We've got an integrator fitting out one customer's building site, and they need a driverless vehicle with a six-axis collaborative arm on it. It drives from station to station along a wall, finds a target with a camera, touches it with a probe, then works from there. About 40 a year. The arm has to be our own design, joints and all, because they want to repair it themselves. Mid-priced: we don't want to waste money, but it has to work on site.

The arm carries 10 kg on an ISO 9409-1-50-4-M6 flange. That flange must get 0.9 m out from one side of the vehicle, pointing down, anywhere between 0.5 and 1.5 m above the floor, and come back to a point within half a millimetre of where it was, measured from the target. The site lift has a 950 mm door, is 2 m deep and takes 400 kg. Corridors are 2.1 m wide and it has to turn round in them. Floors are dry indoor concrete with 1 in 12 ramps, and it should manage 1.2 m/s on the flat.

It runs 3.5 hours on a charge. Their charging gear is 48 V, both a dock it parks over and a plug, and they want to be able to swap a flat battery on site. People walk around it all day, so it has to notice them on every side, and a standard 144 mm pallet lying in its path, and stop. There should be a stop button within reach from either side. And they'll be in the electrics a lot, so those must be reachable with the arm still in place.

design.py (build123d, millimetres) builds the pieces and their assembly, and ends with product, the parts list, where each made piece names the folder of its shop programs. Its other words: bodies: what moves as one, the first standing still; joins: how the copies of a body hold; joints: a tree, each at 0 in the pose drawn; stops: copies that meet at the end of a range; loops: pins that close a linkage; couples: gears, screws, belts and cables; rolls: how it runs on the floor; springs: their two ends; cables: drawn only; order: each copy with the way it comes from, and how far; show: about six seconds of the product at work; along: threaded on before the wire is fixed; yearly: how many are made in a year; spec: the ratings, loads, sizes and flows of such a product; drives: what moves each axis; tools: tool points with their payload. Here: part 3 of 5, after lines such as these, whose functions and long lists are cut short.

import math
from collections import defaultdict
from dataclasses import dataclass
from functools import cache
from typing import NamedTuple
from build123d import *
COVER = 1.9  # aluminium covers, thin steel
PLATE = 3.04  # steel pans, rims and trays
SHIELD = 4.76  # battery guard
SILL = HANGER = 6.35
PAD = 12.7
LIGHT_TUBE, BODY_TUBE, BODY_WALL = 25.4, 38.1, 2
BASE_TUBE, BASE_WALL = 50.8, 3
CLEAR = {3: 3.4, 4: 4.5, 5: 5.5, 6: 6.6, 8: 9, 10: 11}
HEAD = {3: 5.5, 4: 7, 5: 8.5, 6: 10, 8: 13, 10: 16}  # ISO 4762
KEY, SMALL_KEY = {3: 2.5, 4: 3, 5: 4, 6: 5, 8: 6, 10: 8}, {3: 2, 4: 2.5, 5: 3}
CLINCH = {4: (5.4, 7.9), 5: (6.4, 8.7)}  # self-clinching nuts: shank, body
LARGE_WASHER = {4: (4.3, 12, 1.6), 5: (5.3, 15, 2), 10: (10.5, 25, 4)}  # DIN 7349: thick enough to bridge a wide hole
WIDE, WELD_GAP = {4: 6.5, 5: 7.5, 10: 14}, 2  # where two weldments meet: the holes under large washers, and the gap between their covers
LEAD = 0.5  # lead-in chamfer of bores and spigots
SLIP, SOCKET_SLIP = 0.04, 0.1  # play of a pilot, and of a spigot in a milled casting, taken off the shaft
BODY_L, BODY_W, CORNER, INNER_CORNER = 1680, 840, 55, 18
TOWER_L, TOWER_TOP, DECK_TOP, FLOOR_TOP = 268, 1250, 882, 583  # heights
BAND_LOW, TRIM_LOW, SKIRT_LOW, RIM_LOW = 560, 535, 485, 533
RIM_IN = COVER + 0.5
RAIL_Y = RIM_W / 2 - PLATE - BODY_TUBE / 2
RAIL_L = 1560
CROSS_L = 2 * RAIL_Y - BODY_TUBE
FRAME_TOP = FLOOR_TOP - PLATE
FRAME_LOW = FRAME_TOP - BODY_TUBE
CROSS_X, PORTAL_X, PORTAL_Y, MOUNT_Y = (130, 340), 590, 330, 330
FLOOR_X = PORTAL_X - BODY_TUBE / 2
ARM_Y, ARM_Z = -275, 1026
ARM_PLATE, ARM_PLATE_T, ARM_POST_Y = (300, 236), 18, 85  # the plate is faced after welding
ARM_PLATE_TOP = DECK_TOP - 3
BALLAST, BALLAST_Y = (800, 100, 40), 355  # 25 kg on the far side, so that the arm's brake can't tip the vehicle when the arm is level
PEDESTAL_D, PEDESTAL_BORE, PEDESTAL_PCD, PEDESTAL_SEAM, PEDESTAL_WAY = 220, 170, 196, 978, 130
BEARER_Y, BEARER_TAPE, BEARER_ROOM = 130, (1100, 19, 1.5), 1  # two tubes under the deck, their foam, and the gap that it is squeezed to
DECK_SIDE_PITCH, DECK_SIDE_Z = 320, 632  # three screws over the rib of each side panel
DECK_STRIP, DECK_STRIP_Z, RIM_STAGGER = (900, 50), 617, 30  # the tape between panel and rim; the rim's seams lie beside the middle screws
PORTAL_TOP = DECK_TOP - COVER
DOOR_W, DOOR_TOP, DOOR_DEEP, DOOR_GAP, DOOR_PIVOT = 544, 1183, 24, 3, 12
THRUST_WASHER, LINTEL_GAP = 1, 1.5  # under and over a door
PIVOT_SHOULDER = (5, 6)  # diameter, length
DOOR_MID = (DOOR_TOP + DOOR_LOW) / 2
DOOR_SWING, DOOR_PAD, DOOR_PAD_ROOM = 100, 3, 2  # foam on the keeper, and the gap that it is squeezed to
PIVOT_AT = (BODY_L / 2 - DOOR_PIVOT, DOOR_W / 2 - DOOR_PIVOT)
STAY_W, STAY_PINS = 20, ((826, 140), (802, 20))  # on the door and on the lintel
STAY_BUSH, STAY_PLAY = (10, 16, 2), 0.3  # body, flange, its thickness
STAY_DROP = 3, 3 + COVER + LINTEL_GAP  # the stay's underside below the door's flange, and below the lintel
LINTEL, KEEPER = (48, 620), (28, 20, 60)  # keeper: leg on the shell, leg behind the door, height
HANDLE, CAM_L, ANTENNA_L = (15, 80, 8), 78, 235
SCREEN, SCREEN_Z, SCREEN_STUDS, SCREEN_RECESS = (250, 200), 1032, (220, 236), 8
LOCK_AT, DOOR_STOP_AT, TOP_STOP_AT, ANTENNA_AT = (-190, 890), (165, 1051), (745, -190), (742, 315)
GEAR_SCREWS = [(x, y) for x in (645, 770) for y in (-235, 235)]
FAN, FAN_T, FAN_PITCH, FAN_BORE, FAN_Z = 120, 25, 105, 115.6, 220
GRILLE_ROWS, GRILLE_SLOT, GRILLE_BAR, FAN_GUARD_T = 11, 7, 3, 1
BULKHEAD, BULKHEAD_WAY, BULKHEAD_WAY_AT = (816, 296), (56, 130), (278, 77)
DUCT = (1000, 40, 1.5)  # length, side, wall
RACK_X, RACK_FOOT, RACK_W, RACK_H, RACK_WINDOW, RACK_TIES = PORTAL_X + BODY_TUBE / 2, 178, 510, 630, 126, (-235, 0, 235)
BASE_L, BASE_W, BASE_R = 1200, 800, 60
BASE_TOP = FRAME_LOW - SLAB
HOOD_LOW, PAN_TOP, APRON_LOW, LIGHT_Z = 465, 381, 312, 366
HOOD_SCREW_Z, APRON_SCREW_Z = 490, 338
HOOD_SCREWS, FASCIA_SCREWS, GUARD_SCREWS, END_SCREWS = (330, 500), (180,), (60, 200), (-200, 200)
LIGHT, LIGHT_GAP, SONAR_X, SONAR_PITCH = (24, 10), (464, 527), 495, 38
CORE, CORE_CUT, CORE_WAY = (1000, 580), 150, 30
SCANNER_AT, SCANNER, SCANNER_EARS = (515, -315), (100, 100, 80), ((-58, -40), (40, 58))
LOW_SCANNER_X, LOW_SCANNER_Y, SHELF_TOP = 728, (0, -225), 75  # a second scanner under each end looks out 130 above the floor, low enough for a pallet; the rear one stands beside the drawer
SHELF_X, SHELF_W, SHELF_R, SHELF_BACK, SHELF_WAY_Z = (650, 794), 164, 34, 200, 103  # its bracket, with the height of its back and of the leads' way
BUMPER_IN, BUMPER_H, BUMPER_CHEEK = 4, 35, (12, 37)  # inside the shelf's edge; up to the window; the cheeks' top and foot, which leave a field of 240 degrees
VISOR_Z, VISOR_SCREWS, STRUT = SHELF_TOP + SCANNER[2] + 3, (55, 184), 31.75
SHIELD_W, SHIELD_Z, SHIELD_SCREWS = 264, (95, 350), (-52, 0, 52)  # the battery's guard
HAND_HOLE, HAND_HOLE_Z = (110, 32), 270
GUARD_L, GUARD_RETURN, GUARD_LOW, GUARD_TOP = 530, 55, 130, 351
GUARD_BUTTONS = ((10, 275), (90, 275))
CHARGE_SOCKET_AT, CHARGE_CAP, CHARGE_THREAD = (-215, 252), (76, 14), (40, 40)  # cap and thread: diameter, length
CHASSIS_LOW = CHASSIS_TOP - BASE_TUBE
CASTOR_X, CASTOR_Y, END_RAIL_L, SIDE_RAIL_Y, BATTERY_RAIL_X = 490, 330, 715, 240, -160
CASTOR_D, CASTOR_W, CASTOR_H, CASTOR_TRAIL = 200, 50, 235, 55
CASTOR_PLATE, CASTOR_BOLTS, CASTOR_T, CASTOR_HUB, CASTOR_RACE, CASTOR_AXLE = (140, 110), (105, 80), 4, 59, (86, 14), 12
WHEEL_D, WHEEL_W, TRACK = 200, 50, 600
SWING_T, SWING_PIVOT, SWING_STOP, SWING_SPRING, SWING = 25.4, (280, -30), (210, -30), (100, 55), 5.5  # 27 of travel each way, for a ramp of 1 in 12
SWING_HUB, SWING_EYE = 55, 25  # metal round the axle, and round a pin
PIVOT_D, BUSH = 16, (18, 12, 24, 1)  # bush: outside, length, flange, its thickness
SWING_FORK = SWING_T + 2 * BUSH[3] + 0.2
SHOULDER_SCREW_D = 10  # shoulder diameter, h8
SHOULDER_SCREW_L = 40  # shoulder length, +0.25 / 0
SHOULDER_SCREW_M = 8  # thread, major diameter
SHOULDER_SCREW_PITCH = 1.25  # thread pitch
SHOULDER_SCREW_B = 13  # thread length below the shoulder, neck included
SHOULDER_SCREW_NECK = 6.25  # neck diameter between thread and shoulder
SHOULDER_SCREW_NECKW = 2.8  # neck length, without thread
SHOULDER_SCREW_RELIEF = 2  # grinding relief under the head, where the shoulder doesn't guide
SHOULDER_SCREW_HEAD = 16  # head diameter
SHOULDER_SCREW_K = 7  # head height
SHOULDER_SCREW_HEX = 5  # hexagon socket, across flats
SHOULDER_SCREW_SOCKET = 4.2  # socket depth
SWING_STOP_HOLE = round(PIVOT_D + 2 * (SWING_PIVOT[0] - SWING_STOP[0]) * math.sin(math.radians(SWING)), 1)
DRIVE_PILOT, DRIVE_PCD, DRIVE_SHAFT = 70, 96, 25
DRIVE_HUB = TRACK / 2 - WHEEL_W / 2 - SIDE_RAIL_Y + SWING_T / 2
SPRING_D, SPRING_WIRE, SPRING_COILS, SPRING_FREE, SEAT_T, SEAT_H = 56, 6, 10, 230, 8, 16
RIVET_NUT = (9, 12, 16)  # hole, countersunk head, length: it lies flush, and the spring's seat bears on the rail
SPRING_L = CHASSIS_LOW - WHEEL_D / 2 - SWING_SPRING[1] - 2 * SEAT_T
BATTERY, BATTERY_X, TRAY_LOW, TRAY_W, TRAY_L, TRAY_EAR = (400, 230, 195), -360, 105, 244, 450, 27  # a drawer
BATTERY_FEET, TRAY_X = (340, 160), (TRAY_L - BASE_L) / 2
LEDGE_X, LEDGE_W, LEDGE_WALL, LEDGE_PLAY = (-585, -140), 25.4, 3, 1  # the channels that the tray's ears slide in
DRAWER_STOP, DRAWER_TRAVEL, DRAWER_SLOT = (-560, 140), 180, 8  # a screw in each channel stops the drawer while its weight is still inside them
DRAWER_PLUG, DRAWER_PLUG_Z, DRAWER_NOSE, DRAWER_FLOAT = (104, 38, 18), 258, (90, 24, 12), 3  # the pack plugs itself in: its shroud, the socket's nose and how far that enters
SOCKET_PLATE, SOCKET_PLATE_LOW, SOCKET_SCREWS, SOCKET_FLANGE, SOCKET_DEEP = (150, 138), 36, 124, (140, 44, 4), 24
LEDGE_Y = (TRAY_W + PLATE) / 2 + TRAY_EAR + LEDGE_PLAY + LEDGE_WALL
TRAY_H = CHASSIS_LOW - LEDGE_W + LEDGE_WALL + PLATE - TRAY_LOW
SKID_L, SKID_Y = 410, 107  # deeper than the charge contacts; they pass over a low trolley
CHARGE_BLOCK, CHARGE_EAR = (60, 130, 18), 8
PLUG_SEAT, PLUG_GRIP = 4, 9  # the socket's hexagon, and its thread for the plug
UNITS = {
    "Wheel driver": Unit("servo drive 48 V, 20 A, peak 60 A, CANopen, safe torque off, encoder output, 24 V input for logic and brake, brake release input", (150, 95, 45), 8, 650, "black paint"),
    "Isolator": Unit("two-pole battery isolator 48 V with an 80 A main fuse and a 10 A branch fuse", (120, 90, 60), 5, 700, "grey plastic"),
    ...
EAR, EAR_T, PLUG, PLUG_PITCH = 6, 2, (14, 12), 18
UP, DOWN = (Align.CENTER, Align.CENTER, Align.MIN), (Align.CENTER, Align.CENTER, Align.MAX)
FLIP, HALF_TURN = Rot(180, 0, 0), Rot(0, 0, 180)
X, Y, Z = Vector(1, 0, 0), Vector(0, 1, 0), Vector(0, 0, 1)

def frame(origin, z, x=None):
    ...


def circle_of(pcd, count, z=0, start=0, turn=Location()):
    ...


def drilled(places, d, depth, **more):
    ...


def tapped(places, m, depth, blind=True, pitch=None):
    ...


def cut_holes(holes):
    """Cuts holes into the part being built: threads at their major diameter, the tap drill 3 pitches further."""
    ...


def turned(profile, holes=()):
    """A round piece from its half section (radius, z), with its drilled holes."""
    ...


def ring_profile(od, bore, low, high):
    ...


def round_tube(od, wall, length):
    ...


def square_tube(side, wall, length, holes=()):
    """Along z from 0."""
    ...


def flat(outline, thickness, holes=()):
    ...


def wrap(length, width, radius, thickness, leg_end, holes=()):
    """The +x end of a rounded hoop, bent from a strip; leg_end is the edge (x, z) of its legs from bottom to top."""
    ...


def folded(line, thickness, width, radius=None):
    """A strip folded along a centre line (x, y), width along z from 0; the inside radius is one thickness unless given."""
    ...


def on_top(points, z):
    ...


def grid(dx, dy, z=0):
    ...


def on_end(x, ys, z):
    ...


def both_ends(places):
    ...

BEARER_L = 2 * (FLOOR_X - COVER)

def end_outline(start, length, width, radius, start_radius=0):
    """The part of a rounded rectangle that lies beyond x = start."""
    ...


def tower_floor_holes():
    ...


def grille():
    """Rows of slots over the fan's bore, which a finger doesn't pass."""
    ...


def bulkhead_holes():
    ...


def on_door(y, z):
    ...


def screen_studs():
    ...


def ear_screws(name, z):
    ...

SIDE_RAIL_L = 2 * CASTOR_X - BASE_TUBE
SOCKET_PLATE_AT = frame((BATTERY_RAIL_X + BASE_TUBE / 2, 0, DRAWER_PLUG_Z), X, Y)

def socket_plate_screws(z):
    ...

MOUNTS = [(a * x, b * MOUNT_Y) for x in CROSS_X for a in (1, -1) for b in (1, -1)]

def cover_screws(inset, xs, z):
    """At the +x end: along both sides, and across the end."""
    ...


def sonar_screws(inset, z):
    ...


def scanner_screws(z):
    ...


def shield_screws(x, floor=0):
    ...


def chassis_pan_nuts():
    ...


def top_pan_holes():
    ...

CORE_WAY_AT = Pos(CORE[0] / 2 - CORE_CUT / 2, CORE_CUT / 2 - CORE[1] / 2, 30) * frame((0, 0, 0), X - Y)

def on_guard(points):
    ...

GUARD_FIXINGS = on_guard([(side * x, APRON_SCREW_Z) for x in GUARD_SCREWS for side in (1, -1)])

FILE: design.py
# ================================================================ base: running gear
def swing_arm_outline():
    """Its origin is the wheel's axle, y is up. The pivot lies low, so that only a quarter of the braking force goes into the wheel's load."""
    (pivot, z), (spring, seat), pad = SWING_PIVOT, SWING_SPRING, SPRING_D / 2 + 10
    with BuildSketch() as outline:
        Polygon((-SWING_HUB, seat), (-SWING_HUB, -SWING_HUB), (pivot + SWING_EYE, z - SWING_EYE), (pivot + SWING_EYE, z + SWING_EYE), (spring + pad, seat), align=None)
        fillet(outline.vertices(), 12)
    return outline.sketch


def drive_screws(z):
    return circle_of(DRIVE_PCD, 4, z, 45)


def swing_arm_holes():
    """Through its face, and in the spring's seat."""
    return (drilled(drive_screws(SWING_T), CLEAR[6], SWING_T) + drilled([Pos(*SWING_PIVOT, SWING_T)], BUSH[0], SWING_T, reamed=True),
            tapped([frame((*SWING_SPRING, SWING_T / 2), Y)], 6, 16))


@cache
def make_swing_arm():
    with BuildPart() as arm:
        extrude(swing_arm_outline(), amount=SWING_T, dir=Z)
        cut_holes(sum(swing_arm_holes(), []) + drilled([Pos(0, 0, SWING_T)], DRIVE_PILOT, SWING_T) + drilled([Pos(*SWING_STOP, SWING_T)], SWING_STOP_HOLE, SWING_T))
    return arm.part


FORK_W = SWING_FORK + 2 * HANGER


def pivot_pin_profile():
    """A sleeve that a shoulder screw clamps between the fork's cheeks. The arm turns on one, and stops against another."""
    r, bore, end = (PIVOT_D - SLIP) / 2, (SHOULDER_SCREW_D + 0.1) / 2, SWING_FORK / 2
    return [(bore, -end), (r - LEAD, -end), (r, LEAD - end), (r, end - LEAD), (r - LEAD, end), (bore, end)]


@cache
def make_pivot_pin():
    return turned(pivot_pin_profile())


def spring_seat_profile():
    pilot = SPRING_D / 2 - SPRING_WIRE - 0.5
    return [(CLEAR[6] / 2, 0), (SPRING_D / 2, 0), (SPRING_D / 2, SEAT_T), (pilot, SEAT_T), (pilot, SEAT_H - 1), (pilot - 1, SEAT_H), (CLEAR[6] / 2, SEAT_H)]


@cache
def make_spring_seat():
    return turned(spring_seat_profile())


@cache
def make_wheel_spring():
    return round_tube(SPRING_D, SPRING_WIRE, SPRING_L)


def make_battery_tray():
    wall, low, top = TRAY_W / 2 + PLATE / 2, PLATE / 2, TRAY_H - PLATE / 2
    half = [(wall, low), (wall, top), (wall + TRAY_EAR, top)]
    with BuildPart() as hat:
        with Locations(frame((-TRAY_L / 2, 0, 0), X, Y)):
            add(folded([*[(-y, z) for y, z in reversed(half)], *half], PLATE, TRAY_L))
        with BuildSketch(Plane.XY.offset(TRAY_H)):
            with Locations(*[(DRAWER_STOP[0] + DRAWER_TRAVEL / 2 - TRAY_X, side * DRAWER_STOP[1]) for side in (1, -1)]):
                SlotCenterToCenter(DRAWER_TRAVEL, DRAWER_SLOT)
        extrude(amount=-PLATE, mode=Mode.SUBTRACT)
        cut_holes(drilled([Pos(BATTERY_X - TRAY_X, 0) * foot for foot in grid(*BATTERY_FEET, PLATE)], CLEAR[6], PLATE))
    return hat.part


@cache
def make_battery_skid():
    return square_tube(LIGHT_TUBE, BODY_WALL, SKID_L)


def make_battery_guard():
    """The drawer's front, handle and inner stop: a blow goes through it into tray and chassis, 40 clear of the battery."""
    low, top = SHIELD_Z
    with BuildPart() as guard:
        with BuildSketch(Plane.YZ.offset(BASE_L / 2)):
            with Locations((0, (low + top) / 2)):
                RectangleRounded(SHIELD_W, top - low, 8)
            with Locations((0, HAND_HOLE_Z)):
                SlotOverall(*HAND_HOLE, mode=Mode.SUBTRACT)
        extrude(amount=SHIELD)
        cut_holes(drilled(shield_screws(BASE_L / 2 + SHIELD), WIDE[5], SHIELD))
    return guard.part


# ================================================================ base: the low scanners' guards
STRUT_RUN = SHELF_X[0] - CASTOR_X
STRUT_L, STRUT_AT = STRUT_RUN * math.sqrt(2), frame((CASTOR_X, 0, CHASSIS_LOW), X - Z, X + Z)
SHELF_WAY = frame((SHELF_X[0] + PLATE / 2, 0, SHELF_WAY_Z), X)


@cache
def make_scanner_strut():
    """At 45 degrees from the end rail down to the bracket's back; it bears a knock of 2 kN on the bumper."""
    with BuildPart() as strut:
        with Locations((0, 0, -STRUT)):
            add(square_tube(STRUT, BASE_WALL, STRUT_L + 2 * STRUT))
        split(bisect_by=Plane((0, 0, 0), z_dir=Z - X), keep=Keep.TOP)
        split(bisect_by=Plane((0, 0, STRUT_L), z_dir=Z + X), keep=Keep.BOTTOM)
    return strut.part


def shelf(back, low, inset, holes):
    """An angle whose back rises to the bracket's top, and whose flat leg has the shelf's round corners, inset smaller."""
    end, width = SHELF_X[1] - inset, SHELF_W - 2 * inset
    with BuildPart() as angle:
        with Locations(Pos(0, SHELF_W) * Rot(90, 0, 0)):
            add(folded([(end + 1, low + PLATE / 2), (back + PLATE / 2, low + PLATE / 2), (back + PLATE / 2, SHELF_BACK)], PLATE, 2 * SHELF_W))
        extrude(end_outline(0, 2 * end, width, SHELF_R - inset), amount=SHELF_BACK + 1, dir=Z, mode=Mode.INTERSECT)
        cut_holes(holes)
    return angle.part


def shelf_screws(z):
    return [Pos(LOW_SCANNER_X + x, y, z) for x, y in SCANNER_EARS]


def visor_screws(x):
    return on_end(x, (-VISOR_SCREWS[0], VISOR_SCREWS[0]), VISOR_SCREWS[1])


def shelf_holes():
    return tapped(shelf_screws(SHELF_TOP) + visor_screws(SHELF_X[0] + PLATE), 5, PLATE, False)


@cache
def make_scanner_bracket():
    vent = on_end(SHELF_X[0] + PLATE, [0], CHASSIS_LOW - STRUT_RUN)  # of the strut
    return shelf(SHELF_X[0], SHELF_TOP - PLATE, 0, shelf_holes() + drilled([SHELF_WAY * Pos(0, 0, PLATE / 2)], CORE_WAY, PLATE) + drilled(vent, 6, PLATE))


@cache
def make_scanner_bumper():
    """Stands 9 clear of the scanner, below its window; its cheeks rise to the visor."""
    back, top = SHELF_X[0] + PLATE, VISOR_Z - SHELF_TOP
    leg_end = [(back + 4, 0), (back, 4), (back, top), (back + BUMPER_CHEEK[0], top), (back + BUMPER_CHEEK[1], BUMPER_H)]
    return wrap(2 * (SHELF_X[1] - BUMPER_IN), SHELF_W - 2 * BUMPER_IN, SHELF_R - BUMPER_IN, PLATE, leg_end)


@cache
def make_scanner_visor():
    """Over the scanner, and as far out as the bumper."""
    return shelf(SHELF_X[0] + PLATE, VISOR_Z, BUMPER_IN, drilled(visor_screws(SHELF_X[0] + 2 * PLATE), CLEAR[5], PLATE))


# ================================================================ bought parts
def hexagon(across, low, high):
    with BuildPart() as prism:
        with BuildSketch(Plane.XY.offset(low)):
            RegularPolygon(across / 2, 6, major_radius=False)
        extrude(amount=high - low)
    return prism.part


def screw(m, length, head, key, key_depth):
    """head is the half section from the shank to the rim of its top face."""
    top = head[-1][1]
    with BuildPart() as body:
        add(turned([(0, -length), (0.4 * m, -length), (m / 2, 0.1 * m - length), *head, (0, top)]))
        add(hexagon(key, top - key_depth, top), mode=Mode.SUBTRACT)
    return body.part


@cache
def make_cap_screw(m, length):  # ISO 4762
    return screw(m, length, [(m / 2, 0), (HEAD[m] / 2, 0), (HEAD[m] / 2, m)], KEY[m], m / 2)


@cache
def make_button_screw(m, length):  # ISO 7380
    return screw(m, length, [(m / 2, 0), (0.95 * m, 0), (0.95 * m, 0.1 * m), (0.75 * m, 0.37 * m), (0.42 * m, 0.55 * m)], SMALL_KEY[m], m / 3)


@cache
def make_sunk_screw(m, length):  # ISO 10642
    return screw(m, length, [(m / 2, -0.62 * m), (1.12 * m, 0)], SMALL_KEY[m], 0.4 * m)


@cache
def make_pivot_screw():
    d, length = PIVOT_SHOULDER
    return screw(4, 8, [(2, -2), (1.5, -2), (1.5, 0), (d / 2, 0), (d / 2, length), (4.5, length), (4.5, length + 4)], 2.5, 2)


@cache
def make_shoulder_screw_screw():
    down = (Align.CENTER, Align.CENTER, Align.MAX)
    with BuildPart() as screw:
        with Locations((0, 0, SHOULDER_SCREW_L + SHOULDER_SCREW_K)):
            Cylinder(SHOULDER_SCREW_HEAD / 2, SHOULDER_SCREW_K, align=down)
        chamfer(screw.edges().group_by(Axis.Z)[-1], 0.04 * SHOULDER_SCREW_HEAD)
        with BuildSketch(Plane.XY.offset(SHOULDER_SCREW_L + SHOULDER_SCREW_K)):
            RegularPolygon(SHOULDER_SCREW_HEX / 2, 6, major_radius=False)
        extrude(amount=-SHOULDER_SCREW_SOCKET, mode=Mode.SUBTRACT)
        with Locations((0, 0, SHOULDER_SCREW_L)):
            Cylinder(0.47 * SHOULDER_SCREW_D, SHOULDER_SCREW_RELIEF, align=down)
        with Locations((0, 0, SHOULDER_SCREW_L - SHOULDER_SCREW_RELIEF)):
            Cylinder(SHOULDER_SCREW_D / 2, SHOULDER_SCREW_L - SHOULDER_SCREW_RELIEF, align=down)  # the ground shoulder
        chamfer(screw.edges().group_by(Axis.Z)[0], 0.03 * SHOULDER_SCREW_D)
        Cylinder(SHOULDER_SCREW_NECK / 2, SHOULDER_SCREW_NECKW, align=down)
        with Locations((0, 0, -SHOULDER_SCREW_NECKW)):
            Cylinder(SHOULDER_SCREW_M / 2, SHOULDER_SCREW_B - SHOULDER_SCREW_NECKW, align=down)  # the thread, at its major diameter
        chamfer(screw.edges().group_by(Axis.Z)[0], 0.6 * SHOULDER_SCREW_PITCH)
    return screw.part


@cache
def make_lock_nut():  # ISO 7040
    with BuildPart() as nut:
        add(hexagon(HEAD[8], 0, 6.8))
        Cylinder(6, 9.2, align=UP)
        Hole(4)
    return nut.part


@cache
def make_clinch_nut(m):
    shank, body = CLINCH[m]
    return turned([(m / 2, -0.9), (shank / 2, -0.9), (shank / 2, 0), (body / 2, 0), (body / 2, 2), (m / 2, 2)])


@cache
def make_rivet_nut():
    hole, head, length = RIVET_NUT
    return turned([(3, -length), (hole / 2, -length), (hole / 2, (hole - head) / 2), (head / 2, 0), (3.6, 0), (3.6, 6.5 - length), (3, 6.5 - length)])


@cache
def make_hex_bolt(m, length):  # ISO 4017
    with BuildPart() as bolt:
        add(hexagon(HEAD[m], 0, 0.64 * m))
        Cylinder(m / 2, length, align=DOWN)
    return bolt.part


@cache
def make_nut(m, across, height):
    with BuildPart() as nut:
        add(hexagon(across, 0, height))
        Hole(m / 2)
    return nut.part


@cache
def make_washer(bore, outside, thickness):
    return turned(ring_profile(outside, bore, 0, thickness))


@cache
def make_pin(d, length):
    return turned([(0, 0), (0.4 * d, 0), (d / 2, 0.1 * d), (d / 2, length - 0.1 * d), (0.4 * d, length), (0, length)])


@cache
def make_stud():
    return turned([(0, 0), (2.5, 0), (2.5, 11.4), (1.9, 12), (0, 12)])


@cache
def make_gland():
    with BuildPart() as gland:
        add(turned([(0, -8), (6, -8), (6, 5.5), (8.35, 5.5), (8.35, 16), (6, 22), (0, 22)]))
        add(hexagon(15, 0, 3.5))
        Hole(3.6)
    return gland.part


def make_panel_socket(p):
    with BuildPart() as socket:
        Cylinder(p.panel / 2, p.thread, align=DOWN)
        add(hexagon(p.panel + 4, 0, PLUG_SEAT))
        Cylinder(p.coupling / 2, PLUG_SEAT + PLUG_GRIP, align=UP)
    return socket.part


def plug_outlet(p):
    return frame((p.boot, 0, p.length - p.d / 2), X) if p.boot else Pos(0, 0, p.length)


def make_cable_plug(p):
    r, bore, floor = p.d / 2, p.coupling / 2, PLUG_SEAT + PLUG_GRIP + 2
    with BuildPart() as body:
        add(turned([(0, floor), (bore, floor), (bore, PLUG_SEAT), (r, PLUG_SEAT), (r, floor + 2), (r - 1, floor + 2), (r - 1, p.length - 2), (r - 3, p.length), (0, p.length)]))
        if p.boot:
            with Locations(plug_outlet(p)):
                Cylinder(r - 3, p.boot, align=DOWN)
    return body.part


@cache
def make_charge_socket():
    (cap, high), (neck, deep) = CHARGE_CAP, CHARGE_THREAD
    return turned([(0, -deep), (neck / 2, -deep), (neck / 2, 0), (cap / 2, 0), (cap / 2, 4), (cap / 2 - 4, 4), (cap / 2 - 4, high - 3), (cap / 2 - 7, high), (0, high)])


def make_tool_socket():
    return turned([(0, -9), (4, -9), (4, 0), (5, 0), (5, 3), (4, 3), (4, 7), (3, 7), (3, 2), (0, 2)])


CAMERA_CABLE, STRAP_W, STRAP_T = 7, 4.8, 1.2


def strap_eye(tube):
    return (tube + CAMERA_CABLE) / 2 + 1.5


@cache
def make_strap(tube):
    """Holds the camera's cable on a tube; the cable runs at +x."""
    with BuildPart() as strap:
        with BuildSketch():
            for grow, mode in ((STRAP_T, Mode.ADD), (0, Mode.SUBTRACT)):
                Circle(tube / 2 + grow, mode=mode)
                with Locations((strap_eye(tube), 0)):
                    Circle(CAMERA_CABLE / 2 + 0.5 + grow, mode=mode)
        extrude(amount=STRAP_W / 2, both=True)
    return strap.part


@cache
def make_bush():
    outside, length, flange, lip = BUSH
    return turned([(PIVOT_D / 2, lip - length), (outside / 2, lip - length), (outside / 2, 0), (flange / 2, 0), (flange / 2, lip), (PIVOT_D / 2, lip)])


@cache
def make_castor_plate():
    floor = 2 * CASTOR_T + CASTOR_RACE[1] + 0.2
    with BuildPart() as plate:
        with BuildSketch():
            RectangleRounded(*CASTOR_PLATE, 10)
            with GridLocations(*CASTOR_BOLTS, 2, 2):
                Circle(CLEAR[10] / 2, mode=Mode.SUBTRACT)
        extrude(amount=-CASTOR_T)
        add(turned([(0, -CASTOR_T), (31, -CASTOR_T), (39.5, -10.7), (7, -10.7), (7, -floor), (10.6, -floor), (7.2, -floor - 3.6), (0, -floor - 3.6)]))  # race and king pin
    return plate.part


CASTOR_AXLE_AT = Pos(-CASTOR_TRAIL, 0, CASTOR_D / 2 - CASTOR_H) * Rot(90, 0, 0)

@cache
def make_castor_fork():
    (race, height), width = CASTOR_RACE, CASTOR_HUB + 2 * CASTOR_T
    top, axle = -CASTOR_T - height, CASTOR_D / 2 - CASTOR_H
    with BuildPart() as fork:
        with BuildSketch(Plane.YZ), Locations((0, top - CASTOR_H)):
            RectangleRounded(width, 2 * CASTOR_H, 10)
            RectangleRounded(CASTOR_HUB, 2 * (CASTOR_H - CASTOR_T), 6, mode=Mode.SUBTRACT)
        extrude(amount=CASTOR_D, both=True)
        with BuildSketch(Plane.XZ) as cheek:
            Polygon((race / 2, top), (-race / 2, top), (-CASTOR_TRAIL - 18, axle - 16), (-CASTOR_TRAIL + 6, axle - 16), (race / 2, top - height), align=None)
            fillet(cheek.vertices().group_by(Axis.Y)[0], 12)
        extrude(amount=CASTOR_D, both=True, mode=Mode.INTERSECT)
        add(turned([(0, top), (race / 2, top), (39.5, top + height / 2), (0, top + height / 2)]))
        Cylinder(7.1, 4 * height, mode=Mode.SUBTRACT)
        with Locations(CASTOR_AXLE_AT):
            Cylinder(CASTOR_AXLE / 2, width)
            add([hexagon(19, width / 2, width / 2 + 8), hexagon(19, -width / 2 - 8, -width / 2)])
    return fork.part


def wheel(d, width, hub_d, hub_l, bore):
    """A dished wheel with a rounded tread, about z."""
    half = [(bore / 2, hub_l / 2), (hub_d / 2, hub_l / 2), (hub_d / 2, 0.2 * width), (0.33 * d, 0.2 * width), (0.33 * d, 0.44 * width), (0.38 * d, 0.44 * width), (0.38 * d, width / 2), (d / 2, width / 2)]
    with BuildPart() as body:
        with BuildSketch(Plane.XZ) as section:
            Polygon(*[(r, -z) for r, z in half], *reversed(half), align=None)
            fillet(section.vertices().group_by(Axis.X)[-1], 8)
        revolve(axis=Axis.Z)
    return body.part


@cache
def make_castor_wheel():
    return wheel(CASTOR_D, CASTOR_W, 26, CASTOR_HUB - 0.4, CASTOR_AXLE + 0.2)


@cache
def make_drive_wheel():
    with BuildPart() as keyed:
        add(wheel(WHEEL_D, WHEEL_W, 50, WHEEL_W, DRIVE_SHAFT + 0.02))
        Box(DRIVE_SHAFT / 2 + 3.3, 8.02, WHEEL_W, align=(Align.MIN, Align.CENTER, Align.CENTER), mode=Mode.SUBTRACT)  # DIN 6885 keyway
    return keyed.part


def wheel_drive_threads():
    return tapped(drive_screws(0), 6, 12, False)


DRIVE_PLUGS = (-120, -190)


@cache
def make_wheel_drive():
    """Planetary gear, servo motor and encoder cover, behind the mounting face z = 0; the plugs point to +y."""
    with BuildPart() as drive:
        for side, start, end in ((90, 0, 14), (80, 80, 175), (72, 175, 212)):
            with BuildSketch(Plane.XY.offset(-start)):
                RectangleRounded(side, side, 8)
            extrude(amount=start - end)
        Cylinder(40, 80, align=DOWN)
        Cylinder((DRIVE_PILOT - SLIP) / 2, 8, align=UP)
        with Locations(*[frame((0, 30, z), Y) for z in DRIVE_PLUGS]):
            Cylinder(9, 30, align=UP)
        with Locations((0, 0, 8)):
            Cylinder(17.55, 38, align=DOWN, mode=Mode.SUBTRACT)
        cut_holes(wheel_drive_threads())
    return drive.part


DRIVE_SHAFT_END = DRIVE_HUB + WHEEL_W - 1


def drive_shaft_threads():
    return tapped([Pos(0, 0, DRIVE_SHAFT_END)], 8, 19, False)


@cache
def make_drive_shaft():
    with BuildPart() as shaft:
        add(turned([(0, -29.9), (17.5, -29.9), (17.5, DRIVE_HUB), (DRIVE_SHAFT / 2, DRIVE_HUB), (DRIVE_SHAFT / 2, DRIVE_SHAFT_END), (0, DRIVE_SHAFT_END)]))
        with Locations((DRIVE_SHAFT / 2 - 0.5, 0, DRIVE_HUB + WHEEL_W / 2)):
            Box(7, 8, 40)  # DIN 6885 key 8 x 7
        cut_holes(drive_shaft_threads())
    return shaft.part


def battery_threads():
    return tapped([place * FLIP for place in grid(*BATTERY_FEET)], 6, 12, False)


PAD_PORT = (BATTERY[0] / 2 + 25, 0, 70)  # for the charge contacts, whose leads ride with the drawer
SOCKET_LEADS = {"switch": -40, "power": -14, "charge": 16, "data": 40}


def make_battery():
    (width, height, length), (nose_w, nose_h, enters) = DRAWER_PLUG, DRAWER_NOSE
    with BuildPart() as battery:
        Box(*BATTERY, align=UP)
        fillet(battery.edges().filter_by(Axis.Z), 6)
        with Locations(PAD_PORT):
            Box(25, 40, 20, align=(Align.MAX, Align.CENTER, Align.CENTER))
        with Locations(frame((BATTERY[0] / 2 + length, 0, DRAWER_PLUG_Z - TRAY_LOW - PLATE), X, Y)):
            Box(width, height, length, align=DOWN)
            Box(nose_w + 0.4, nose_h + 0.4, enters + DRAWER_FLOAT, align=DOWN, mode=Mode.SUBTRACT)
        cut_holes(battery_threads())
    return battery.part


def make_battery_socket():
    """Its flange lies on z = 0. The nose floats in the flange and finds the pack's shroud by its chamfer; its contacts aren't drawn"""
    width, height, enters = DRAWER_NOSE
    reach = SOCKET_PLATE_AT.position.X + PLATE - BATTERY_X - BATTERY[0] / 2 - DRAWER_PLUG[2] + enters
    with BuildPart() as socket:
        Box(width, height, reach, align=DOWN)
        chamfer(socket.edges().group_by(Axis.Z)[0], DRAWER_FLOAT)
        Box(*SOCKET_FLANGE, align=UP)
        Box(width + 2 * DRAWER_FLOAT, height + 2 * DRAWER_FLOAT, SOCKET_DEEP, align=UP)
        cut_holes(drilled(socket_plate_screws(SOCKET_FLANGE[2]), CLEAR[5], SOCKET_FLANGE[2]))
    return socket.part


def make_charge_contacts():
    """Two pads that face the floor, where a dock's sprung shoes meet them."""
    length, width, height = CHARGE_BLOCK
    with BuildPart() as block:
        Box(length, width, height, align=DOWN)
        chamfer(block.edges().group_by(Axis.Z)[0].filter_by(Axis.Y), 8)
        Box(24, BATTERY_FEET[1] + 24, CHARGE_EAR, align=DOWN)
        with Locations((0, 0, -height)), GridLocations(0, 70, 1, 2):
            Box(40, 40, 2, align=DOWN)
        with GridLocations(0, BATTERY_FEET[1], 1, 2):
            Hole(CLEAR[6] / 2)
    return block.part


def plug_at(name, k):
    """The end of a unit's plug number k; all plugs point to -y, staggered in two rows where one is too short."""
    (length, width, height), count = UNITS[name].size, UNITS[name].plugs
    rows = math.ceil(count * PLUG_PITCH / length)
    return frame(((k - (count - 1) / 2) * PLUG_PITCH / rows, -width / 2 - PLUG[1], min(height / 2, 25) + (k % rows - (rows - 1) / 2) * PLUG_PITCH), -Y)


@cache
def make_unit(name):
    length, width, height = UNITS[name].size
    with BuildPart() as case:
        Box(length, width, height, align=UP)
        chamfer(case.edges().group_by(Axis.Z)[-1], 2)
        Box(length + 4 * EAR, width, EAR_T, align=UP)
        with Locations(*[plug_at(name, k) for k in range(UNITS[name].plugs)]):
            Cylinder(PLUG[0] / 2, PLUG[1], align=DOWN)
        cut_holes(drilled(ear_screws(name, EAR_T), CLEAR[5 if name == "Arm controller" else 4], EAR_T))
    return case.part


@cache
def make_scanner():
    length, width, height = SCANNER
    with BuildPart() as scanner:
        with BuildSketch():
            RectangleRounded(length, width, 12)
        extrude(amount=38)
        add(turned([(0, 38), (34, 38), (42, height - 8), (42, height), (0, height)]))
        with Locations(*SCANNER_EARS):
            Cylinder(12, EAR_T, align=UP)
        cut_holes(drilled(on_top(SCANNER_EARS, EAR_T), CLEAR[5], EAR_T))
    return scanner.part


SONAR_T = 4


@cache
def make_sonar():
    with BuildPart() as sonar:
        with BuildSketch():
            RectangleRounded(LIGHT_GAP[1] - LIGHT_GAP[0] - 4, LIGHT[0], 4)
            with GridLocations(SONAR_PITCH, 0, 2, 1):
                Circle(CLEAR[3] / 2, mode=Mode.SUBTRACT)
        extrude(amount=SONAR_T)
        add(turned([(0, 0), (11, 0), (11, LIGHT[1] + 1), (8, LIGHT[1] + 1), (8, LIGHT[1]), (0, LIGHT[1])]))
    return sonar.part


def light_strip(*corners):
    """A D-section of silicone, along a line that starts toward +x on the -y side."""
    height, thick = LIGHT
    with BuildPart() as strip:
        with BuildLine() as path:
            FilletPolyline(*corners, radius=BASE_R) if len(corners) > 2 else Line(*corners)
        with BuildSketch(Plane(origin=corners[0], x_dir=-Y, z_dir=X)) as section:
            Rectangle(thick, height, align=(Align.MIN, Align.CENTER))
            fillet(section.vertices().group_by(Axis.X)[-1], thick - 1)
        sweep(path=path.line)
    return strip.part


@cache
def make_side_light():
    return light_strip((-LIGHT_GAP[0], 0), (LIGHT_GAP[0], 0))


@cache
def make_end_light():
    x, y = BASE_L / 2, BASE_W / 2
    return light_strip((LIGHT_GAP[1], -y), (x, -y), (x, y), (LIGHT_GAP[1], y))


STOP_TRAVEL, BUTTON_TRAVEL, CONTACTS_DEEP = 5, 4, 47


@cache
def make_button_barrel():  # 22 mm panel device, IEC 60947-5-1
    return turned([(0, -13), (11, -13), (11, 0), (14.75, 0), (14.75, 9.5), (13.25, 11), (11.3, 11), (11.3, 1), (0, 1)])


@cache
def make_button_nut():
    return turned(ring_profile(29, 22, -6, 0))


@cache
def make_button_contacts():
    with BuildPart() as contacts:
        with Locations((0, 0, -13)):
            Box(29.5, 29.5, 6, align=DOWN)
            Box(20, 38, CONTACTS_DEEP - 13, align=DOWN)
    return contacts.part


@cache
def make_button_cap():
    return turned([(0, 1 + BUTTON_TRAVEL), (11.2, 1 + BUTTON_TRAVEL), (11.2, 10.2), (10.4, 11), (0, 11)])


@cache
def make_stop_head():
    with BuildPart() as head:
        with Locations((0, 0, 1 + STOP_TRAVEL)):
            Cylinder(11.2, 20, align=UP)
        with Locations((0, 0, 20)):
            Cylinder(20, 19, align=UP)
        fillet(head.edges().group_by(Axis.Z)[-1], 9.5)
    return head.part


@cache
def make_latch_barrel():
    return turned([(5.1, -18), (9.5, -18), (9.5, 0), (11, 0), (11, 2), (5.1, 2)])


CAM_AT = -DOOR_DEEP - DOOR_PAD_ROOM - COVER


@cache
def make_latch_handle():
    width, length, thick = HANDLE
    with BuildPart() as handle:
        with BuildSketch(Plane.XY.offset(2.1)):
            SlotOverall(length, width, rotation=90)
        extrude(amount=thick)
        add(turned([(0, 3), (5, 3), (5, CAM_AT), (0, CAM_AT)]))
        with Locations((0, 0, CAM_AT)):
            Box(7, 7, 4, align=DOWN)
    return handle.part


@cache
def make_latch_cam():
    with BuildPart() as cam:
        with BuildSketch(Plane.XY.offset(CAM_AT)):
            with Locations((10 - (CAM_L + 10) / 2, 0)):
                SlotOverall(CAM_L + 10, 20)
            Rectangle(7, 7, mode=Mode.SUBTRACT)
        extrude(amount=-4)
    return cam.part


@cache
def make_door_pad():
    with BuildPart() as pad:
        Box(DOOR_PAD, 12, KEEPER[2], align=Align.MIN)
    return pad.part


@cache
def make_bearer_tape():
    with BuildPart() as tape:
        Box(*BEARER_TAPE, align=UP)
    return tape.part


@cache
def make_deck_strip():
    thickness = RIM_IN - COVER
    return flat(Rectangle(*DECK_STRIP), thickness, drilled(on_top([(k * DECK_SIDE_PITCH, DECK_SIDE_Z - DECK_STRIP_Z) for k in (-1, 0, 1)], thickness), CLEAR[4], thickness))


SCREEN_DEEP = 40


def make_screen():
    """Behind the door's inner face z = 0."""
    width, height = SCREEN
    with BuildPart() as screen:
        Box(width + 16, SCREEN_STUDS[1] + 16, EAR_T, align=DOWN)
        Box(width + 16, height + 16, SCREEN_DEEP, align=DOWN)
        Box(width, height, SCREEN_RECESS + 2, align=DOWN, mode=Mode.SUBTRACT)
        cut_holes(drilled(grid(*SCREEN_STUDS), CLEAR[5], EAR_T))
    return screen.part


def make_screen_glass():
    with BuildPart() as glass:
        with Locations((0, 0, -SCREEN_RECESS)):
            Box(SCREEN[0] - 3, SCREEN[1] - 3, 1, align=DOWN)
    return glass.part


def make_screen_gasket():
    with BuildPart() as bed:
        with BuildSketch(Plane.XY.offset(-SCREEN_RECESS - 2)):
            Rectangle(*SCREEN)
            Rectangle(SCREEN[0] - 16, SCREEN[1] - 16, mode=Mode.SUBTRACT)
        extrude(amount=1)
    return bed.part


@cache
def make_grommet():
    hole, lip, half = CORE_WAY / 2, CORE_WAY / 2 + 1.5, PLATE / 2
    return turned([(hole - 4, -half - 2), (hole, -half - 2), (lip, -half), (hole, -half), (hole, half), (lip + 2, half), (lip + 2, half + 2), (hole - 4, half + 2)])


@cache
def make_oblong_grommet():
    """In a sheet from z = 0 to one thickness; the narrow lip is pushed through."""
    width, height = BULKHEAD_WAY
    with BuildPart() as grommet:
        for lip, low, high in ((1, -1.5, 0), (0, 0, COVER), (3, COVER, COVER + 2)):
            with BuildSketch(Plane.XY.offset(low)):
                RectangleRounded(width + 2 * lip, height + 2 * lip, 10 + lip)
                RectangleRounded(width - 6, height - 6, 7, mode=Mode.SUBTRACT)
            extrude(amount=high - low)
    return grommet.part


@cache
def make_cable_duct():
    length, side, wall = DUCT
    with BuildPart() as duct:
        Box(length, side, side, align=UP)
        with Locations((0, 0, wall)):
            Box(length, side - 2 * wall, side, align=UP, mode=Mode.SUBTRACT)
    return duct.part


def make_antenna():
    return turned([(0, -12), (6, -12), (6, 0), (9, 0), (9, 6), (6.5, 10), (6.5, 60), (5, 70), (3.5, ANTENNA_L - 2), (2, ANTENNA_L), (0, ANTENNA_L)])


@cache
def make_fan_frame():
    with BuildPart() as fan:
        with BuildSketch(Plane.XY, Plane.XY.offset(FAN_T - 4)):
            RectangleRounded(FAN, FAN, 6)
            with GridLocations(FAN_PITCH, FAN_PITCH, 2, 2):
                Circle(2.15, mode=Mode.SUBTRACT)
        extrude(amount=4)
        Cylinder(FAN / 2 - 0.2, FAN_T, align=UP)
        Hole(FAN_BORE / 2)
        Cylinder(21, 3.4, align=UP)
        with PolarLocations(0, 2, angular_range=180):
            Box(FAN - 2, 4.4, 3.4, align=UP)
    return fan.part


@cache
def make_fan_guard():
    with BuildPart() as guard:
        with BuildSketch():
            RectangleRounded(FAN, FAN, 6)
            add(grille(), mode=Mode.SUBTRACT)
            with GridLocations(FAN_PITCH, FAN_PITCH, 2, 2):
                Circle(CLEAR[4] / 2, mode=Mode.SUBTRACT)
        extrude(amount=FAN_GUARD_T)
    return guard.part


@cache
def make_fan_rotor():
    with BuildPart() as rotor:
        with Locations((0, 0, 3.5)):
            Cylinder(21, FAN_T - 4, align=UP)
        with Locations(*circle_of(72, 7, 14, turn=Rot(40, 0, 0))):
            Box(38, 26, 1.2)
    return rotor.part


# ================================================================ putting it together
# The screws and nuts of arm, running gear and doors are set with medium threadlocker, which is no piece
PLACES, BODIES, JOINS, JOINTS, STOPS, LOOPS, COUPLES, DRIVES, SPRINGS = defaultdict(list), defaultdict(list, chassis=[]), [], [], [], [], [], [], []
HOME, ENDS = Location(), (Location(), HALF_TURN)


def xyz(v):
    return [round(c, 4) + 0.0 for c in Vector(v)]


def way_of(place, v=Z):
    return (place * Pos(v)).position - place.position


def new_copy(piece, place, body):
    PLACES[piece].append(place)
    name = f"{piece}-{len(PLACES[piece])}"
    BODIES[body].append(name)
    return name


def join(how, piece, *others):
    JOINS.extend([piece, other, how] for other in others)


def joint(name, kind, on, moves, place, span=None, **more):
    JOINTS.append({"name": name, "type": kind, "on": on, "moves": moves, "at": xyz(place.position), "axis": xyz(way_of(place)), **({"range": span} if span else {}), **more})


class Build:
    """The steps that build one group. Places and ways are given in the group's own frame."""

    def __init__(self, home=HOME, body="chassis"):
        self.home, self.body, self.steps = home, body, []

    def step(self, copies, way, travel):
        self.steps.append({"put": copies, **({"from": xyz(way_of(self.home, way)), "travel": travel} if self.steps else {})})
        return copies

    def put(self, piece, place=HOME, way=Z, travel=60, body=None):
        return self.step([new_copy(piece, self.home * place, body or self.body)], way, travel)[0]

    def each(self, piece, places, way=Z, travel=60, body=None):
        return self.step([new_copy(piece, self.home * place, body or self.body) for place in places], way, travel)

    def unit(self, parts, place, way, travel):
        """The fixed and the moving parts of one bought unit: {piece: body}."""
        return self.step([new_copy(piece, self.home * place, body) for piece, body in parts.items()], way, travel)

    def screws(self, piece, places, travel, body=None):
        """Each comes in along its own axis."""
        ways = defaultdict(list)
        for place in places:
            ways[tuple(xyz(way_of(place)))].append(place)
        return [copy for way, some in ways.items() for copy in self.each(piece, some, Vector(way), travel, body)]

    def washed(self, piece, m, places, travel):
        """Screws on large washers."""
        self.screws(f"Large washer M{m}", places, 5)
        return self.screws(piece, lifted(places, LARGE_WASHER[m][2]), travel)

    def tucked(self, piece, place, travel, aside, body=None):
        """Brought in from the side, then along its own axis."""
        copy, = self.screws(piece, [place], travel, body)
        self.steps[-1] = {"put": [copy], "path": [xyz(way_of(self.home * place) * travel), xyz(way_of(self.home, aside))]}
        return copy

    def wrap(self, piece, place, how, body=None):
        self.steps.append({"put": [new_copy(piece, self.home * place, body or self.body)], "in_place": how})
        return self.steps[-1]["put"][0]

    def nutted(self, piece, place, holes, way=Z, travel=60):
        """A sheet whose clinch nuts are pressed in first."""
        own = Build(self.home * place)
        sheet = own.put(piece)
        for m, (shank, _) in CLINCH.items():
            join("press", sheet, *own.screws(f"Clinch nut M{m}", [h.place * Pos(0, 0, -h.depth) * FLIP for h in holes if h.d == shank], 6))
        self.group(f"{sheet} with nuts", own, way, travel)
        return sheet

    def group(self, name, build, way=Z, travel=60, path=()):
        self.steps.append({"group": name, "steps": build.steps})
        moves = {"path": [xyz(way_of(self.home, move)) for move in path]} if path else {"from": xyz(way_of(self.home, way)), "travel": travel}
        self.steps.append({"put": ["@" + name], **(moves if len(self.steps) > 1 else {})})


def lifted(places, by):
    return [place * Pos(0, 0, by) for place in places]


def fit_button(build, place, kind, name, panel=COVER):
    """A stop or push button through a panel whose front is z = 0 of place."""
    out = way_of(place)
    build.unit({f"{kind} barrel": build.body, f"{kind} head": name}, place, out, 30)
    build.put(f"{kind} nut", place * Pos(0, 0, -panel), -out, 20)
    build.put(f"{kind} contacts", place, -out, 20)
    joint(name, "slide", build.body, name, build.home * place * FLIP, [0, STOP_TRAVEL if kind == "Stop" else BUTTON_TRAVEL])


# ---------------------------------------------------------------- base
def base_frame():
    """MIG fillet welds; the pans are stitched."""
    b, z = Build(), CHASSIS_LOW + BASE_TUBE / 2
    ends = b.each("End rail", [end * frame((CASTOR_X, -END_RAIL_L / 2, z), Y, X) for end in ENDS])
    sides = b.each("Side rail", [frame((-SIDE_RAIL_L / 2, side * SIDE_RAIL_Y, z), X, -Z) for side in (-1, 1)])
    cross = b.put("Battery rail", frame((BATTERY_RAIL_X, BASE_TUBE / 2 - SIDE_RAIL_Y, z), Y, X))
    for side, y in zip(sides, (-SIDE_RAIL_Y, SIDE_RAIL_Y)):
        join("weld", side, cross, *ends)
        join("weld", side, *b.each("Hanger", [frame((0, y + dy, WHEEL_D / 2), -Y, X) for dy in (-SWING_FORK / 2, SWING_FORK / 2 + HANGER)], -Z))
    for ledge in b.each("Battery ledge", [frame((0, side * LEDGE_Y, CHASSIS_LOW - LEDGE_W / 2), -side * Y, X) for side in (1, -1)], -Z):
        join("weld", ledge, cross, ends[1])
    join("weld", cross, b.put("Socket plate", SOCKET_PLATE_AT, X))
    for place, rail in zip(SHELVES, ends):
        guard = Build(place)
        bracket = guard.put("Scanner bracket")
        join("weld", bracket, guard.put("Scanner bumper", Pos(0, 0, SHELF_TOP)))
        join("weld", guard.put("Scanner strut", STRUT_AT, -X), bracket, rail)
        b.group(f"{bracket} with strut", guard, -Z)
    posts = b.each("Castor post", lifted(CASTORS, PAD), -Z)
    for place, post, pad in zip(CASTORS, posts, b.each("Castor pad", CASTORS, -Z)):
        join("weld", post, pad, ends[place.position.X < 0])
    low = b.nutted("Chassis pan", Pos(0, 0, PAN_TOP), chassis_pan_nuts(), travel=80)
    join("weld", low, *ends, *sides)
    walls = [b.put("Core wall", end * Pos(0, 0, PAN_TOP)) for end in ENDS]
    join("weld", low, *walls)
    join("weld", b.nutted("Top pan", Pos(0, 0, BASE_TOP), top_pan_holes()), *walls)
    return b


def swing_arm(name, side):
    """The arm with its drive and wheel. Both sides share the arm, so the far drive sits on its other face."""
    b = Build(HOME, f"{name} swing arm")
    mid = frame((0, side * SIDE_RAIL_Y, WHEEL_D / 2), -Y, X)
    axle = frame((0, side * (SIDE_RAIL_Y - SWING_T / 2), WHEEL_D / 2), side * Y, -side * X)
    arm = b.put("Swing arm", mid * Pos(0, 0, -SWING_T / 2))
    join("press", arm, *b.screws("Pivot bush", [mid * Pos(*SWING_PIVOT) * turn * Pos(0, 0, SWING_T / 2) for turn in (HOME, FLIP)], 20))
    _, stop = b.each("Pivot pin", [mid * Pos(*at) for at in (SWING_PIVOT, SWING_STOP)], side * Y, 35, "chassis")
    STOPS.extend({"joint": f"{name} swing", "at": at, "between": [arm, stop]} for at in (-SWING, SWING))
    seat = mid * frame((*SWING_SPRING, 0), Y)
    b.put("Spring seat", seat)
    b.screws("Cap screw M6x30", lifted([seat], SEAT_H), 35)
    motor = b.unit({"Wheel drive": b.body, "Wheel drive shaft": f"{name} wheel"}, axle, -side * Y, 110)
    b.screws("Cap screw M6x35", [axle * p for p in drive_screws(SWING_T)], 40)
    tyre = b.put("Drive wheel", axle * Pos(0, 0, DRIVE_HUB + WHEEL_W / 2), side * Y, body=f"{name} wheel")
    b.put("Wheel washer", axle * Pos(0, 0, DRIVE_HUB + WHEEL_W), side * Y, 10, f"{name} wheel")
    b.put("Wedge lock washer", axle * Pos(0, 0, DRIVE_HUB + WHEEL_W + 3), side * Y, 10, f"{name} wheel")
    b.screws("Cap screw M8x20", lifted([axle], DRIVE_HUB + WHEEL_W + 5.5), 25, f"{name} wheel")
    joint(f"{name} swing", "hinge", "chassis", b.body, mid * Pos(*SWING_PIVOT), [-SWING, SWING])
    joint(f"{name} wheel", "hinge", b.body, f"{name} wheel", frame(axle.position, Y))
    DRIVES.append({"joint": f"{name} wheel", "by": motor, "rated": 40, "peak": 120, "speed": 900, "brake": True})
    WHEELS.append([f"{name} wheel", tyre])
    return b, mid, seat, axle


def fit_running_gear(b):
    for k, place in enumerate(CASTORS, 1):
        fork, roll = f"castor {k} swivel", f"castor {k} wheel"
        b.step([new_copy("Castor plate", place, "chassis"), new_copy("Castor fork", place, fork), new_copy("Castor wheel", place * CASTOR_AXLE_AT, roll)], -Z, 60)
        for hole in grid(*CASTOR_BOLTS, -CASTOR_T):
            b.tucked("Hexagon bolt M10x16", place * hole * FLIP, 18, hole.position.Y * 1.5 * Y)
        joint(fork, "hinge", "chassis", fork, place)
        joint(roll, "hinge", fork, roll, place * CASTOR_AXLE_AT * FLIP)
        WHEELS.append([roll, f"Castor wheel-{k}"])
    for name, side in (("right", -1), ("left", 1)):
        group, mid, seat, AXLES[name] = swing_arm(name, side)
        upper = seat * Pos(0, 0, SPRING_L + 2 * SEAT_T) * FLIP
        join("crimp", f"Side rail-{1 + (side > 0)}", b.put("Rivet nut M6", upper, -Z, 20))  # its neck folds when it is set
        b.put("Spring seat", upper, -Z)
        b.screws("Cap screw M6x35", lifted([upper], SEAT_H), 40)
        spring = b.put("Wheel spring", seat * Pos(0, 0, SEAT_T), -Z)
        b.group(f"{name} drive", group, -Z, 320)
        outside = [frame((mid * Pos(*at)).position + side * FORK_W / 2 * Y, side * Y) for at in (SWING_PIVOT, SWING_STOP)]
        inside = [place * Pos(0, 0, -FORK_W) * FLIP for place in outside]
        b.screws("Shoulder screw", lifted(outside, -SHOULDER_SCREW_L), 60)
        b.screws("Pivot washer", inside, 20)
        b.screws("Lock nut M8", lifted(inside, 2), 20)
        SPRINGS.append({"copy": spring, "from": [group.body, xyz(seat.position + SEAT_T * Z)], "to": ["chassis", xyz(upper.position - SEAT_T * Z)]})


def battery_drawer():
    """With the pack switched off and the guard's three screws out, it unplugs itself and slides to its stops at the rear; on a trolley, and without the two stop screws, it comes right out."""
    b, tray_only, pack = Build(), Build(), Pos(BATTERY_X, 0, TRAY_LOW)
    hat = tray_only.put("Battery tray", Pos(TRAY_X, 0, TRAY_LOW))
    join("weld", hat, *tray_only.each("Battery skid", [frame((TRAY_X - SKID_L / 2, side * SKID_Y, TRAY_LOW - LIGHT_TUBE / 2), X, Y) for side in (1, -1)], -Z))
    join("weld", hat, tray_only.put("Battery guard", HALF_TURN, -X))
    b.group("drawer weldment", tray_only)
    b.put("Battery", pack * Pos(0, 0, PLATE), travel=260)
    b.put("Charge contacts", pack * Pos(BATTERY_FEET[0] / 2, 0), -Z, 30)
    feet = [pack * p * FLIP for p in grid(*BATTERY_FEET)]
    b.screws("Cap screw M6x20", lifted(feet[:2], CHARGE_EAR), 25)
    b.screws("Cap screw M6x12", feet[2:], 15)
    return b


def fit_base_ends(b):
    b.screws("Button screw M5x8", shield_screws(BASE_L / 2), 12)  # the front apron has the rear one's holes
    b.put("Battery socket", SOCKET_PLATE_AT * Pos(0, 0, PLATE), X, 30)
    b.screws("Cap screw M5x8", [SOCKET_PLATE_AT * p for p in socket_plate_screws(PLATE + SOCKET_FLANGE[2])], 12)
    b.group("battery", battery_drawer(), -X, TRAY_L + 100)
    b.washed("Cap screw M5x16", 5, [HALF_TURN * p for p in shield_screws(BASE_L / 2 + SHIELD)], 20)
    b.screws("Cap screw M5x12", [Pos(DRAWER_STOP[0], side * DRAWER_STOP[1], CHASSIS_LOW - LEDGE_W) * FLIP for side in (1, -1)], 15)
    for place in SHELVES:
        b.screws("Grommet", [place * SHELF_WAY], 15)
        b.put("Scanner", place * Pos(LOW_SCANNER_X, 0, SHELF_TOP), Z, SCANNER[2] + 10)
        b.screws("Cap screw M5x8", [place * p for p in shelf_screws(SHELF_TOP + EAR_T)], SCANNER[2] + 15)
        b.put("Scanner visor", place)
        b.screws("Cap screw M5x8", [place * p for p in visor_screws(SHELF_X[0] + 2 * PLATE)], 12)


def fit_upper_scanners(b):
    for end in ENDS:
        b.screws("Grommet", [end * Pos(0, 0, PAN_TOP) * CORE_WAY_AT], 15)
        b.put("Scanner", end * Pos(*SCANNER_AT, PAN_TOP), way_of(end, X), 160)
    b.screws("Cap screw M5x8", scanner_screws(PAN_TOP + EAR_T), 12)


def fit_base_covers(b):
    for k, end in enumerate(ENDS):
        out, side = way_of(end, X), way_of(end, -Y)
        b.put("Hood", end * Pos(0, 0, HOOD_LOW), out, 380)
        b.screws("Button screw M4x8", [end * p for p in cover_screws(0, HOOD_SCREWS, HOOD_SCREW_Z)], 12)
        b.put("Apron", end * Pos(0, 0, APRON_LOW), out, 630)
        b.screws("Button screw M4x8", [end * p for p in cover_screws(0, HOOD_SCREWS, APRON_SCREW_Z)], 12)
        b.screws("Range sensor", [end * frame((SONAR_X, y * BASE_W / 2, LIGHT_Z), y * Y, X) for y in (1, -1)], 20)
        b.screws("Button screw M3x10", [end * p for p in sonar_screws(-SONAR_T, LIGHT_Z)], 14)
        join("glue", b.put("End light", end * Pos(0, 0, LIGHT_Z), out, 100), f"Apron-{k + 1}")
    for k, end in enumerate(ENDS):
        side = way_of(end, -Y)
        b.put("Fascia", end * frame((0, COVER - BASE_W / 2, HOOD_LOW), -Y, X), side, 40)
        b.screws("Button screw M4x8", [end * frame((s * x, -BASE_W / 2, HOOD_SCREW_Z), -Y) for x in FASCIA_SCREWS for s in (1, -1)], 12)
        guard = Build(end * Pos(0, -BASE_W / 2, GUARD_LOW))
        guard.put("Wheel guard")
        for place, use in zip(on_guard(GUARD_BUTTONS), (("power", "reset"), ("brake release", "second reset"))[k]):
            fit_button(guard, place, "Button", f"{use} button")
        inlet, = on_guard([CHARGE_SOCKET_AT])
        guard.screws("Charge socket", [inlet], 50)
        guard.screws("Charge socket nut", [inlet * Pos(0, 0, -COVER) * FLIP], 50)
        b.group(f"wheel guard {k + 1}", guard, side, 80)
        b.screws("Button screw M4x10", [guard.home * p for p in GUARD_FIXINGS], 12)
        join("glue", b.put("Side light", end * Pos(0, -BASE_W / 2, LIGHT_Z), side, 30), "Apron-1", "Apron-2")


# ---------------------------------------------------------------- body
BULKHEAD_AT = frame((FLOOR_X - COVER, 0, FRAME_TOP), X, Y)
PEDESTAL_AT, HEAD_AT = Pos(0, ARM_Y, ARM_PLATE_TOP), Pos(0, ARM_Y, PEDESTAL_SEAM)
DOOR_AT = frame((BODY_L / 2, 0, DOOR_MID), X, Y)
RACK_AT = Pos(RACK_X, 0, FLOOR_TOP)
CONTROLLER_AT = HALF_TURN * Pos((GEAR_SCREWS[0][0] + GEAR_SCREWS[-1][0]) / 2, 0, FLOOR_TOP + PLATE) * Rot(0, 0, 90)


def body_frame():
    """MIG fillet welds; rim, floors and bulkheads are stitched. Mount pads, portal beams and rim are drilled and tapped after welding, from jigs that span the frame."""
    b, z, stations = Build(), FRAME_LOW + BODY_TUBE / 2, [side * x for x in (*CROSS_X, PORTAL_X) for side in (1, -1)]
    rails = b.each("Body rail", [frame((-RAIL_L / 2, side * RAIL_Y, z), X, Y) for side in (1, -1)])
    cross = dict(zip(stations, b.each("Body cross tube", [frame((x, -CROSS_L / 2, z), Y, X) for x in stations])))
    for tube in cross.values():
        join("weld", tube, *rails)
    for (x, y), pad in zip(MOUNTS, b.each("Mount pad", on_top(MOUNTS, BASE_TOP), -Z)):
        join("weld", pad, cross[x])
    feet = [(side * CROSS_X[0], ARM_Y + dy) for side in (1, -1) for dy in (-ARM_POST_Y, ARM_POST_Y)]
    posts = b.each("Arm post", on_top(feet, FRAME_TOP))
    plate = b.put("Arm plate", Pos(0, ARM_Y, ARM_PLATE_TOP - ARM_PLATE_T))
    for (x, y), post in zip(feet, posts):
        join("weld", post, cross[x], plate)
    join("weld", b.put("Ballast", Pos(0, BALLAST_Y, FRAME_TOP)), rails[0], *[cross[side * x] for x in CROSS_X for side in (1, -1)])
    for end, x in zip(ENDS, (PORTAL_X, -PORTAL_X)):
        floor = b.nutted("Tower floor", end * Pos(0, 0, FRAME_TOP), tower_floor_holes())
        join("weld", floor, cross[x], *rails)
        join("weld", b.put("Rim", end * Pos(0, 0, RIM_LOW), Z, 100), floor, *rails)
        legs = b.each("Portal post", [end * Pos(PORTAL_X, side * PORTAL_Y, FLOOR_TOP) for side in (1, -1)])
        join("weld", floor, *legs)
        join("weld", b.put("Portal beam", end * Pos(PORTAL_X, 0, PORTAL_TOP - PAD)), *legs)
        join("weld", b.nutted("Bulkhead", end * BULKHEAD_AT, bulkhead_holes(), Z, 320), *legs)
    for bearer in b.each("Deck bearer", both_ends([frame((-BEARER_L / 2, BEARER_Y, PORTAL_TOP - BEARER_ROOM - LIGHT_TUBE / 2), X, Y)])):
        join("weld", bearer, "Bulkhead-1", "Bulkhead-2")
    return b


def door(name, front):
    b = Build(HOME if front else HALF_TURN, f"{name} door")
    lock, leaf = DOOR_AT * on_door(*LOCK_AT), b.put("Front door" if front else "Rear door", DOOR_AT)
    join("press", leaf, b.put("Stud M5x12", Pos(*STAY_PINS[0], DOOR_TOP) * FLIP, Z, 20))
    if front:
        studs = [DOOR_AT * p * FLIP for p in screen_studs()]
        join("press", leaf, *b.each("Stud M5x12", studs, X, 20))
        b.unit(dict.fromkeys(("Screen", "Screen gasket", "Screen glass"), b.body), DOOR_AT * on_door(0, SCREEN_Z) * Pos(0, 0, -COVER), -X, 30)
        b.screws("Nut M5", lifted(studs, COVER + EAR_T), 15)
        join("glue", leaf, b.put("Screen bezel", DOOR_AT * on_door(0, SCREEN_Z), X, 10))  # on double-sided tape
        b.put("Stop legend", DOOR_AT * on_door(*DOOR_STOP_AT), X, 10)
        fit_button(b, DOOR_AT * on_door(*DOOR_STOP_AT) * Pos(0, 0, 1), "Stop", "door stop button", COVER + 1)
    b.unit({"Latch barrel": b.body, "Latch handle": f"{name} latch"}, lock, X, 40)
    b.put("Latch nut", lock * Pos(0, 0, -COVER - 4), -X, 35)
    joint(f"{name} door", "hinge", "chassis", b.body, b.home * Pos(*PIVOT_AT, DOOR_MID), [0, DOOR_SWING], after={f"{name} latch": 90},
          holds_by=[f"{piece}-{1 if front else 2}" for piece in ("Stay washer", "Door stay")])
    joint(f"{name} latch", "hinge", b.body, f"{name} latch", b.home * lock, [0, 90])
    return b, leaf


def fit_stay(b, name):
    body, along = f"{name} stay", (Vector(STAY_PINS[1]) - Vector(STAY_PINS[0])).normalized()
    on_leaf, on_lintel = (Pos(*pin, z) * FLIP for pin, z in zip(STAY_PINS, (DOOR_TOP - COVER, DOOR_TOP + LINTEL_GAP)))
    place = frame((on_leaf * Pos(0, 0, STAY_DROP[0])).position, Z, along)
    b.tucked("Stay washer", on_lintel, 15, -100 * X)
    stay = b.tucked("Door stay", place, -15, -100 * X, body)
    b.tucked("Short stay bush", on_leaf, 15, -100 * X, f"{name} door")
    b.tucked("Nut M5", on_leaf * Pos(0, 0, STAY_DROP[0] + STAY_BUSH[2]), 10, -100 * X, f"{name} door")
    pin = b.tucked("Long stay bush", on_lintel, 15, -100 * X)
    b.tucked("Cap screw M5x16", on_lintel * Pos(0, 0, STAY_DROP[1] + STAY_BUSH[2]), 20, -100 * X)
    joint(body, "hinge", f"{name} door", body, b.home * place)
    LOOPS.append({"between": [body, "chassis"], "type": "slot", "at": xyz((b.home * Pos(*STAY_PINS[1], place.position.Z)).position), "axis": xyz(Z), "along": xyz(way_of(b.home, along))})
    STOPS.append({"joint": f"{name} door", "at": DOOR_SWING, "between": [stay, pin]})
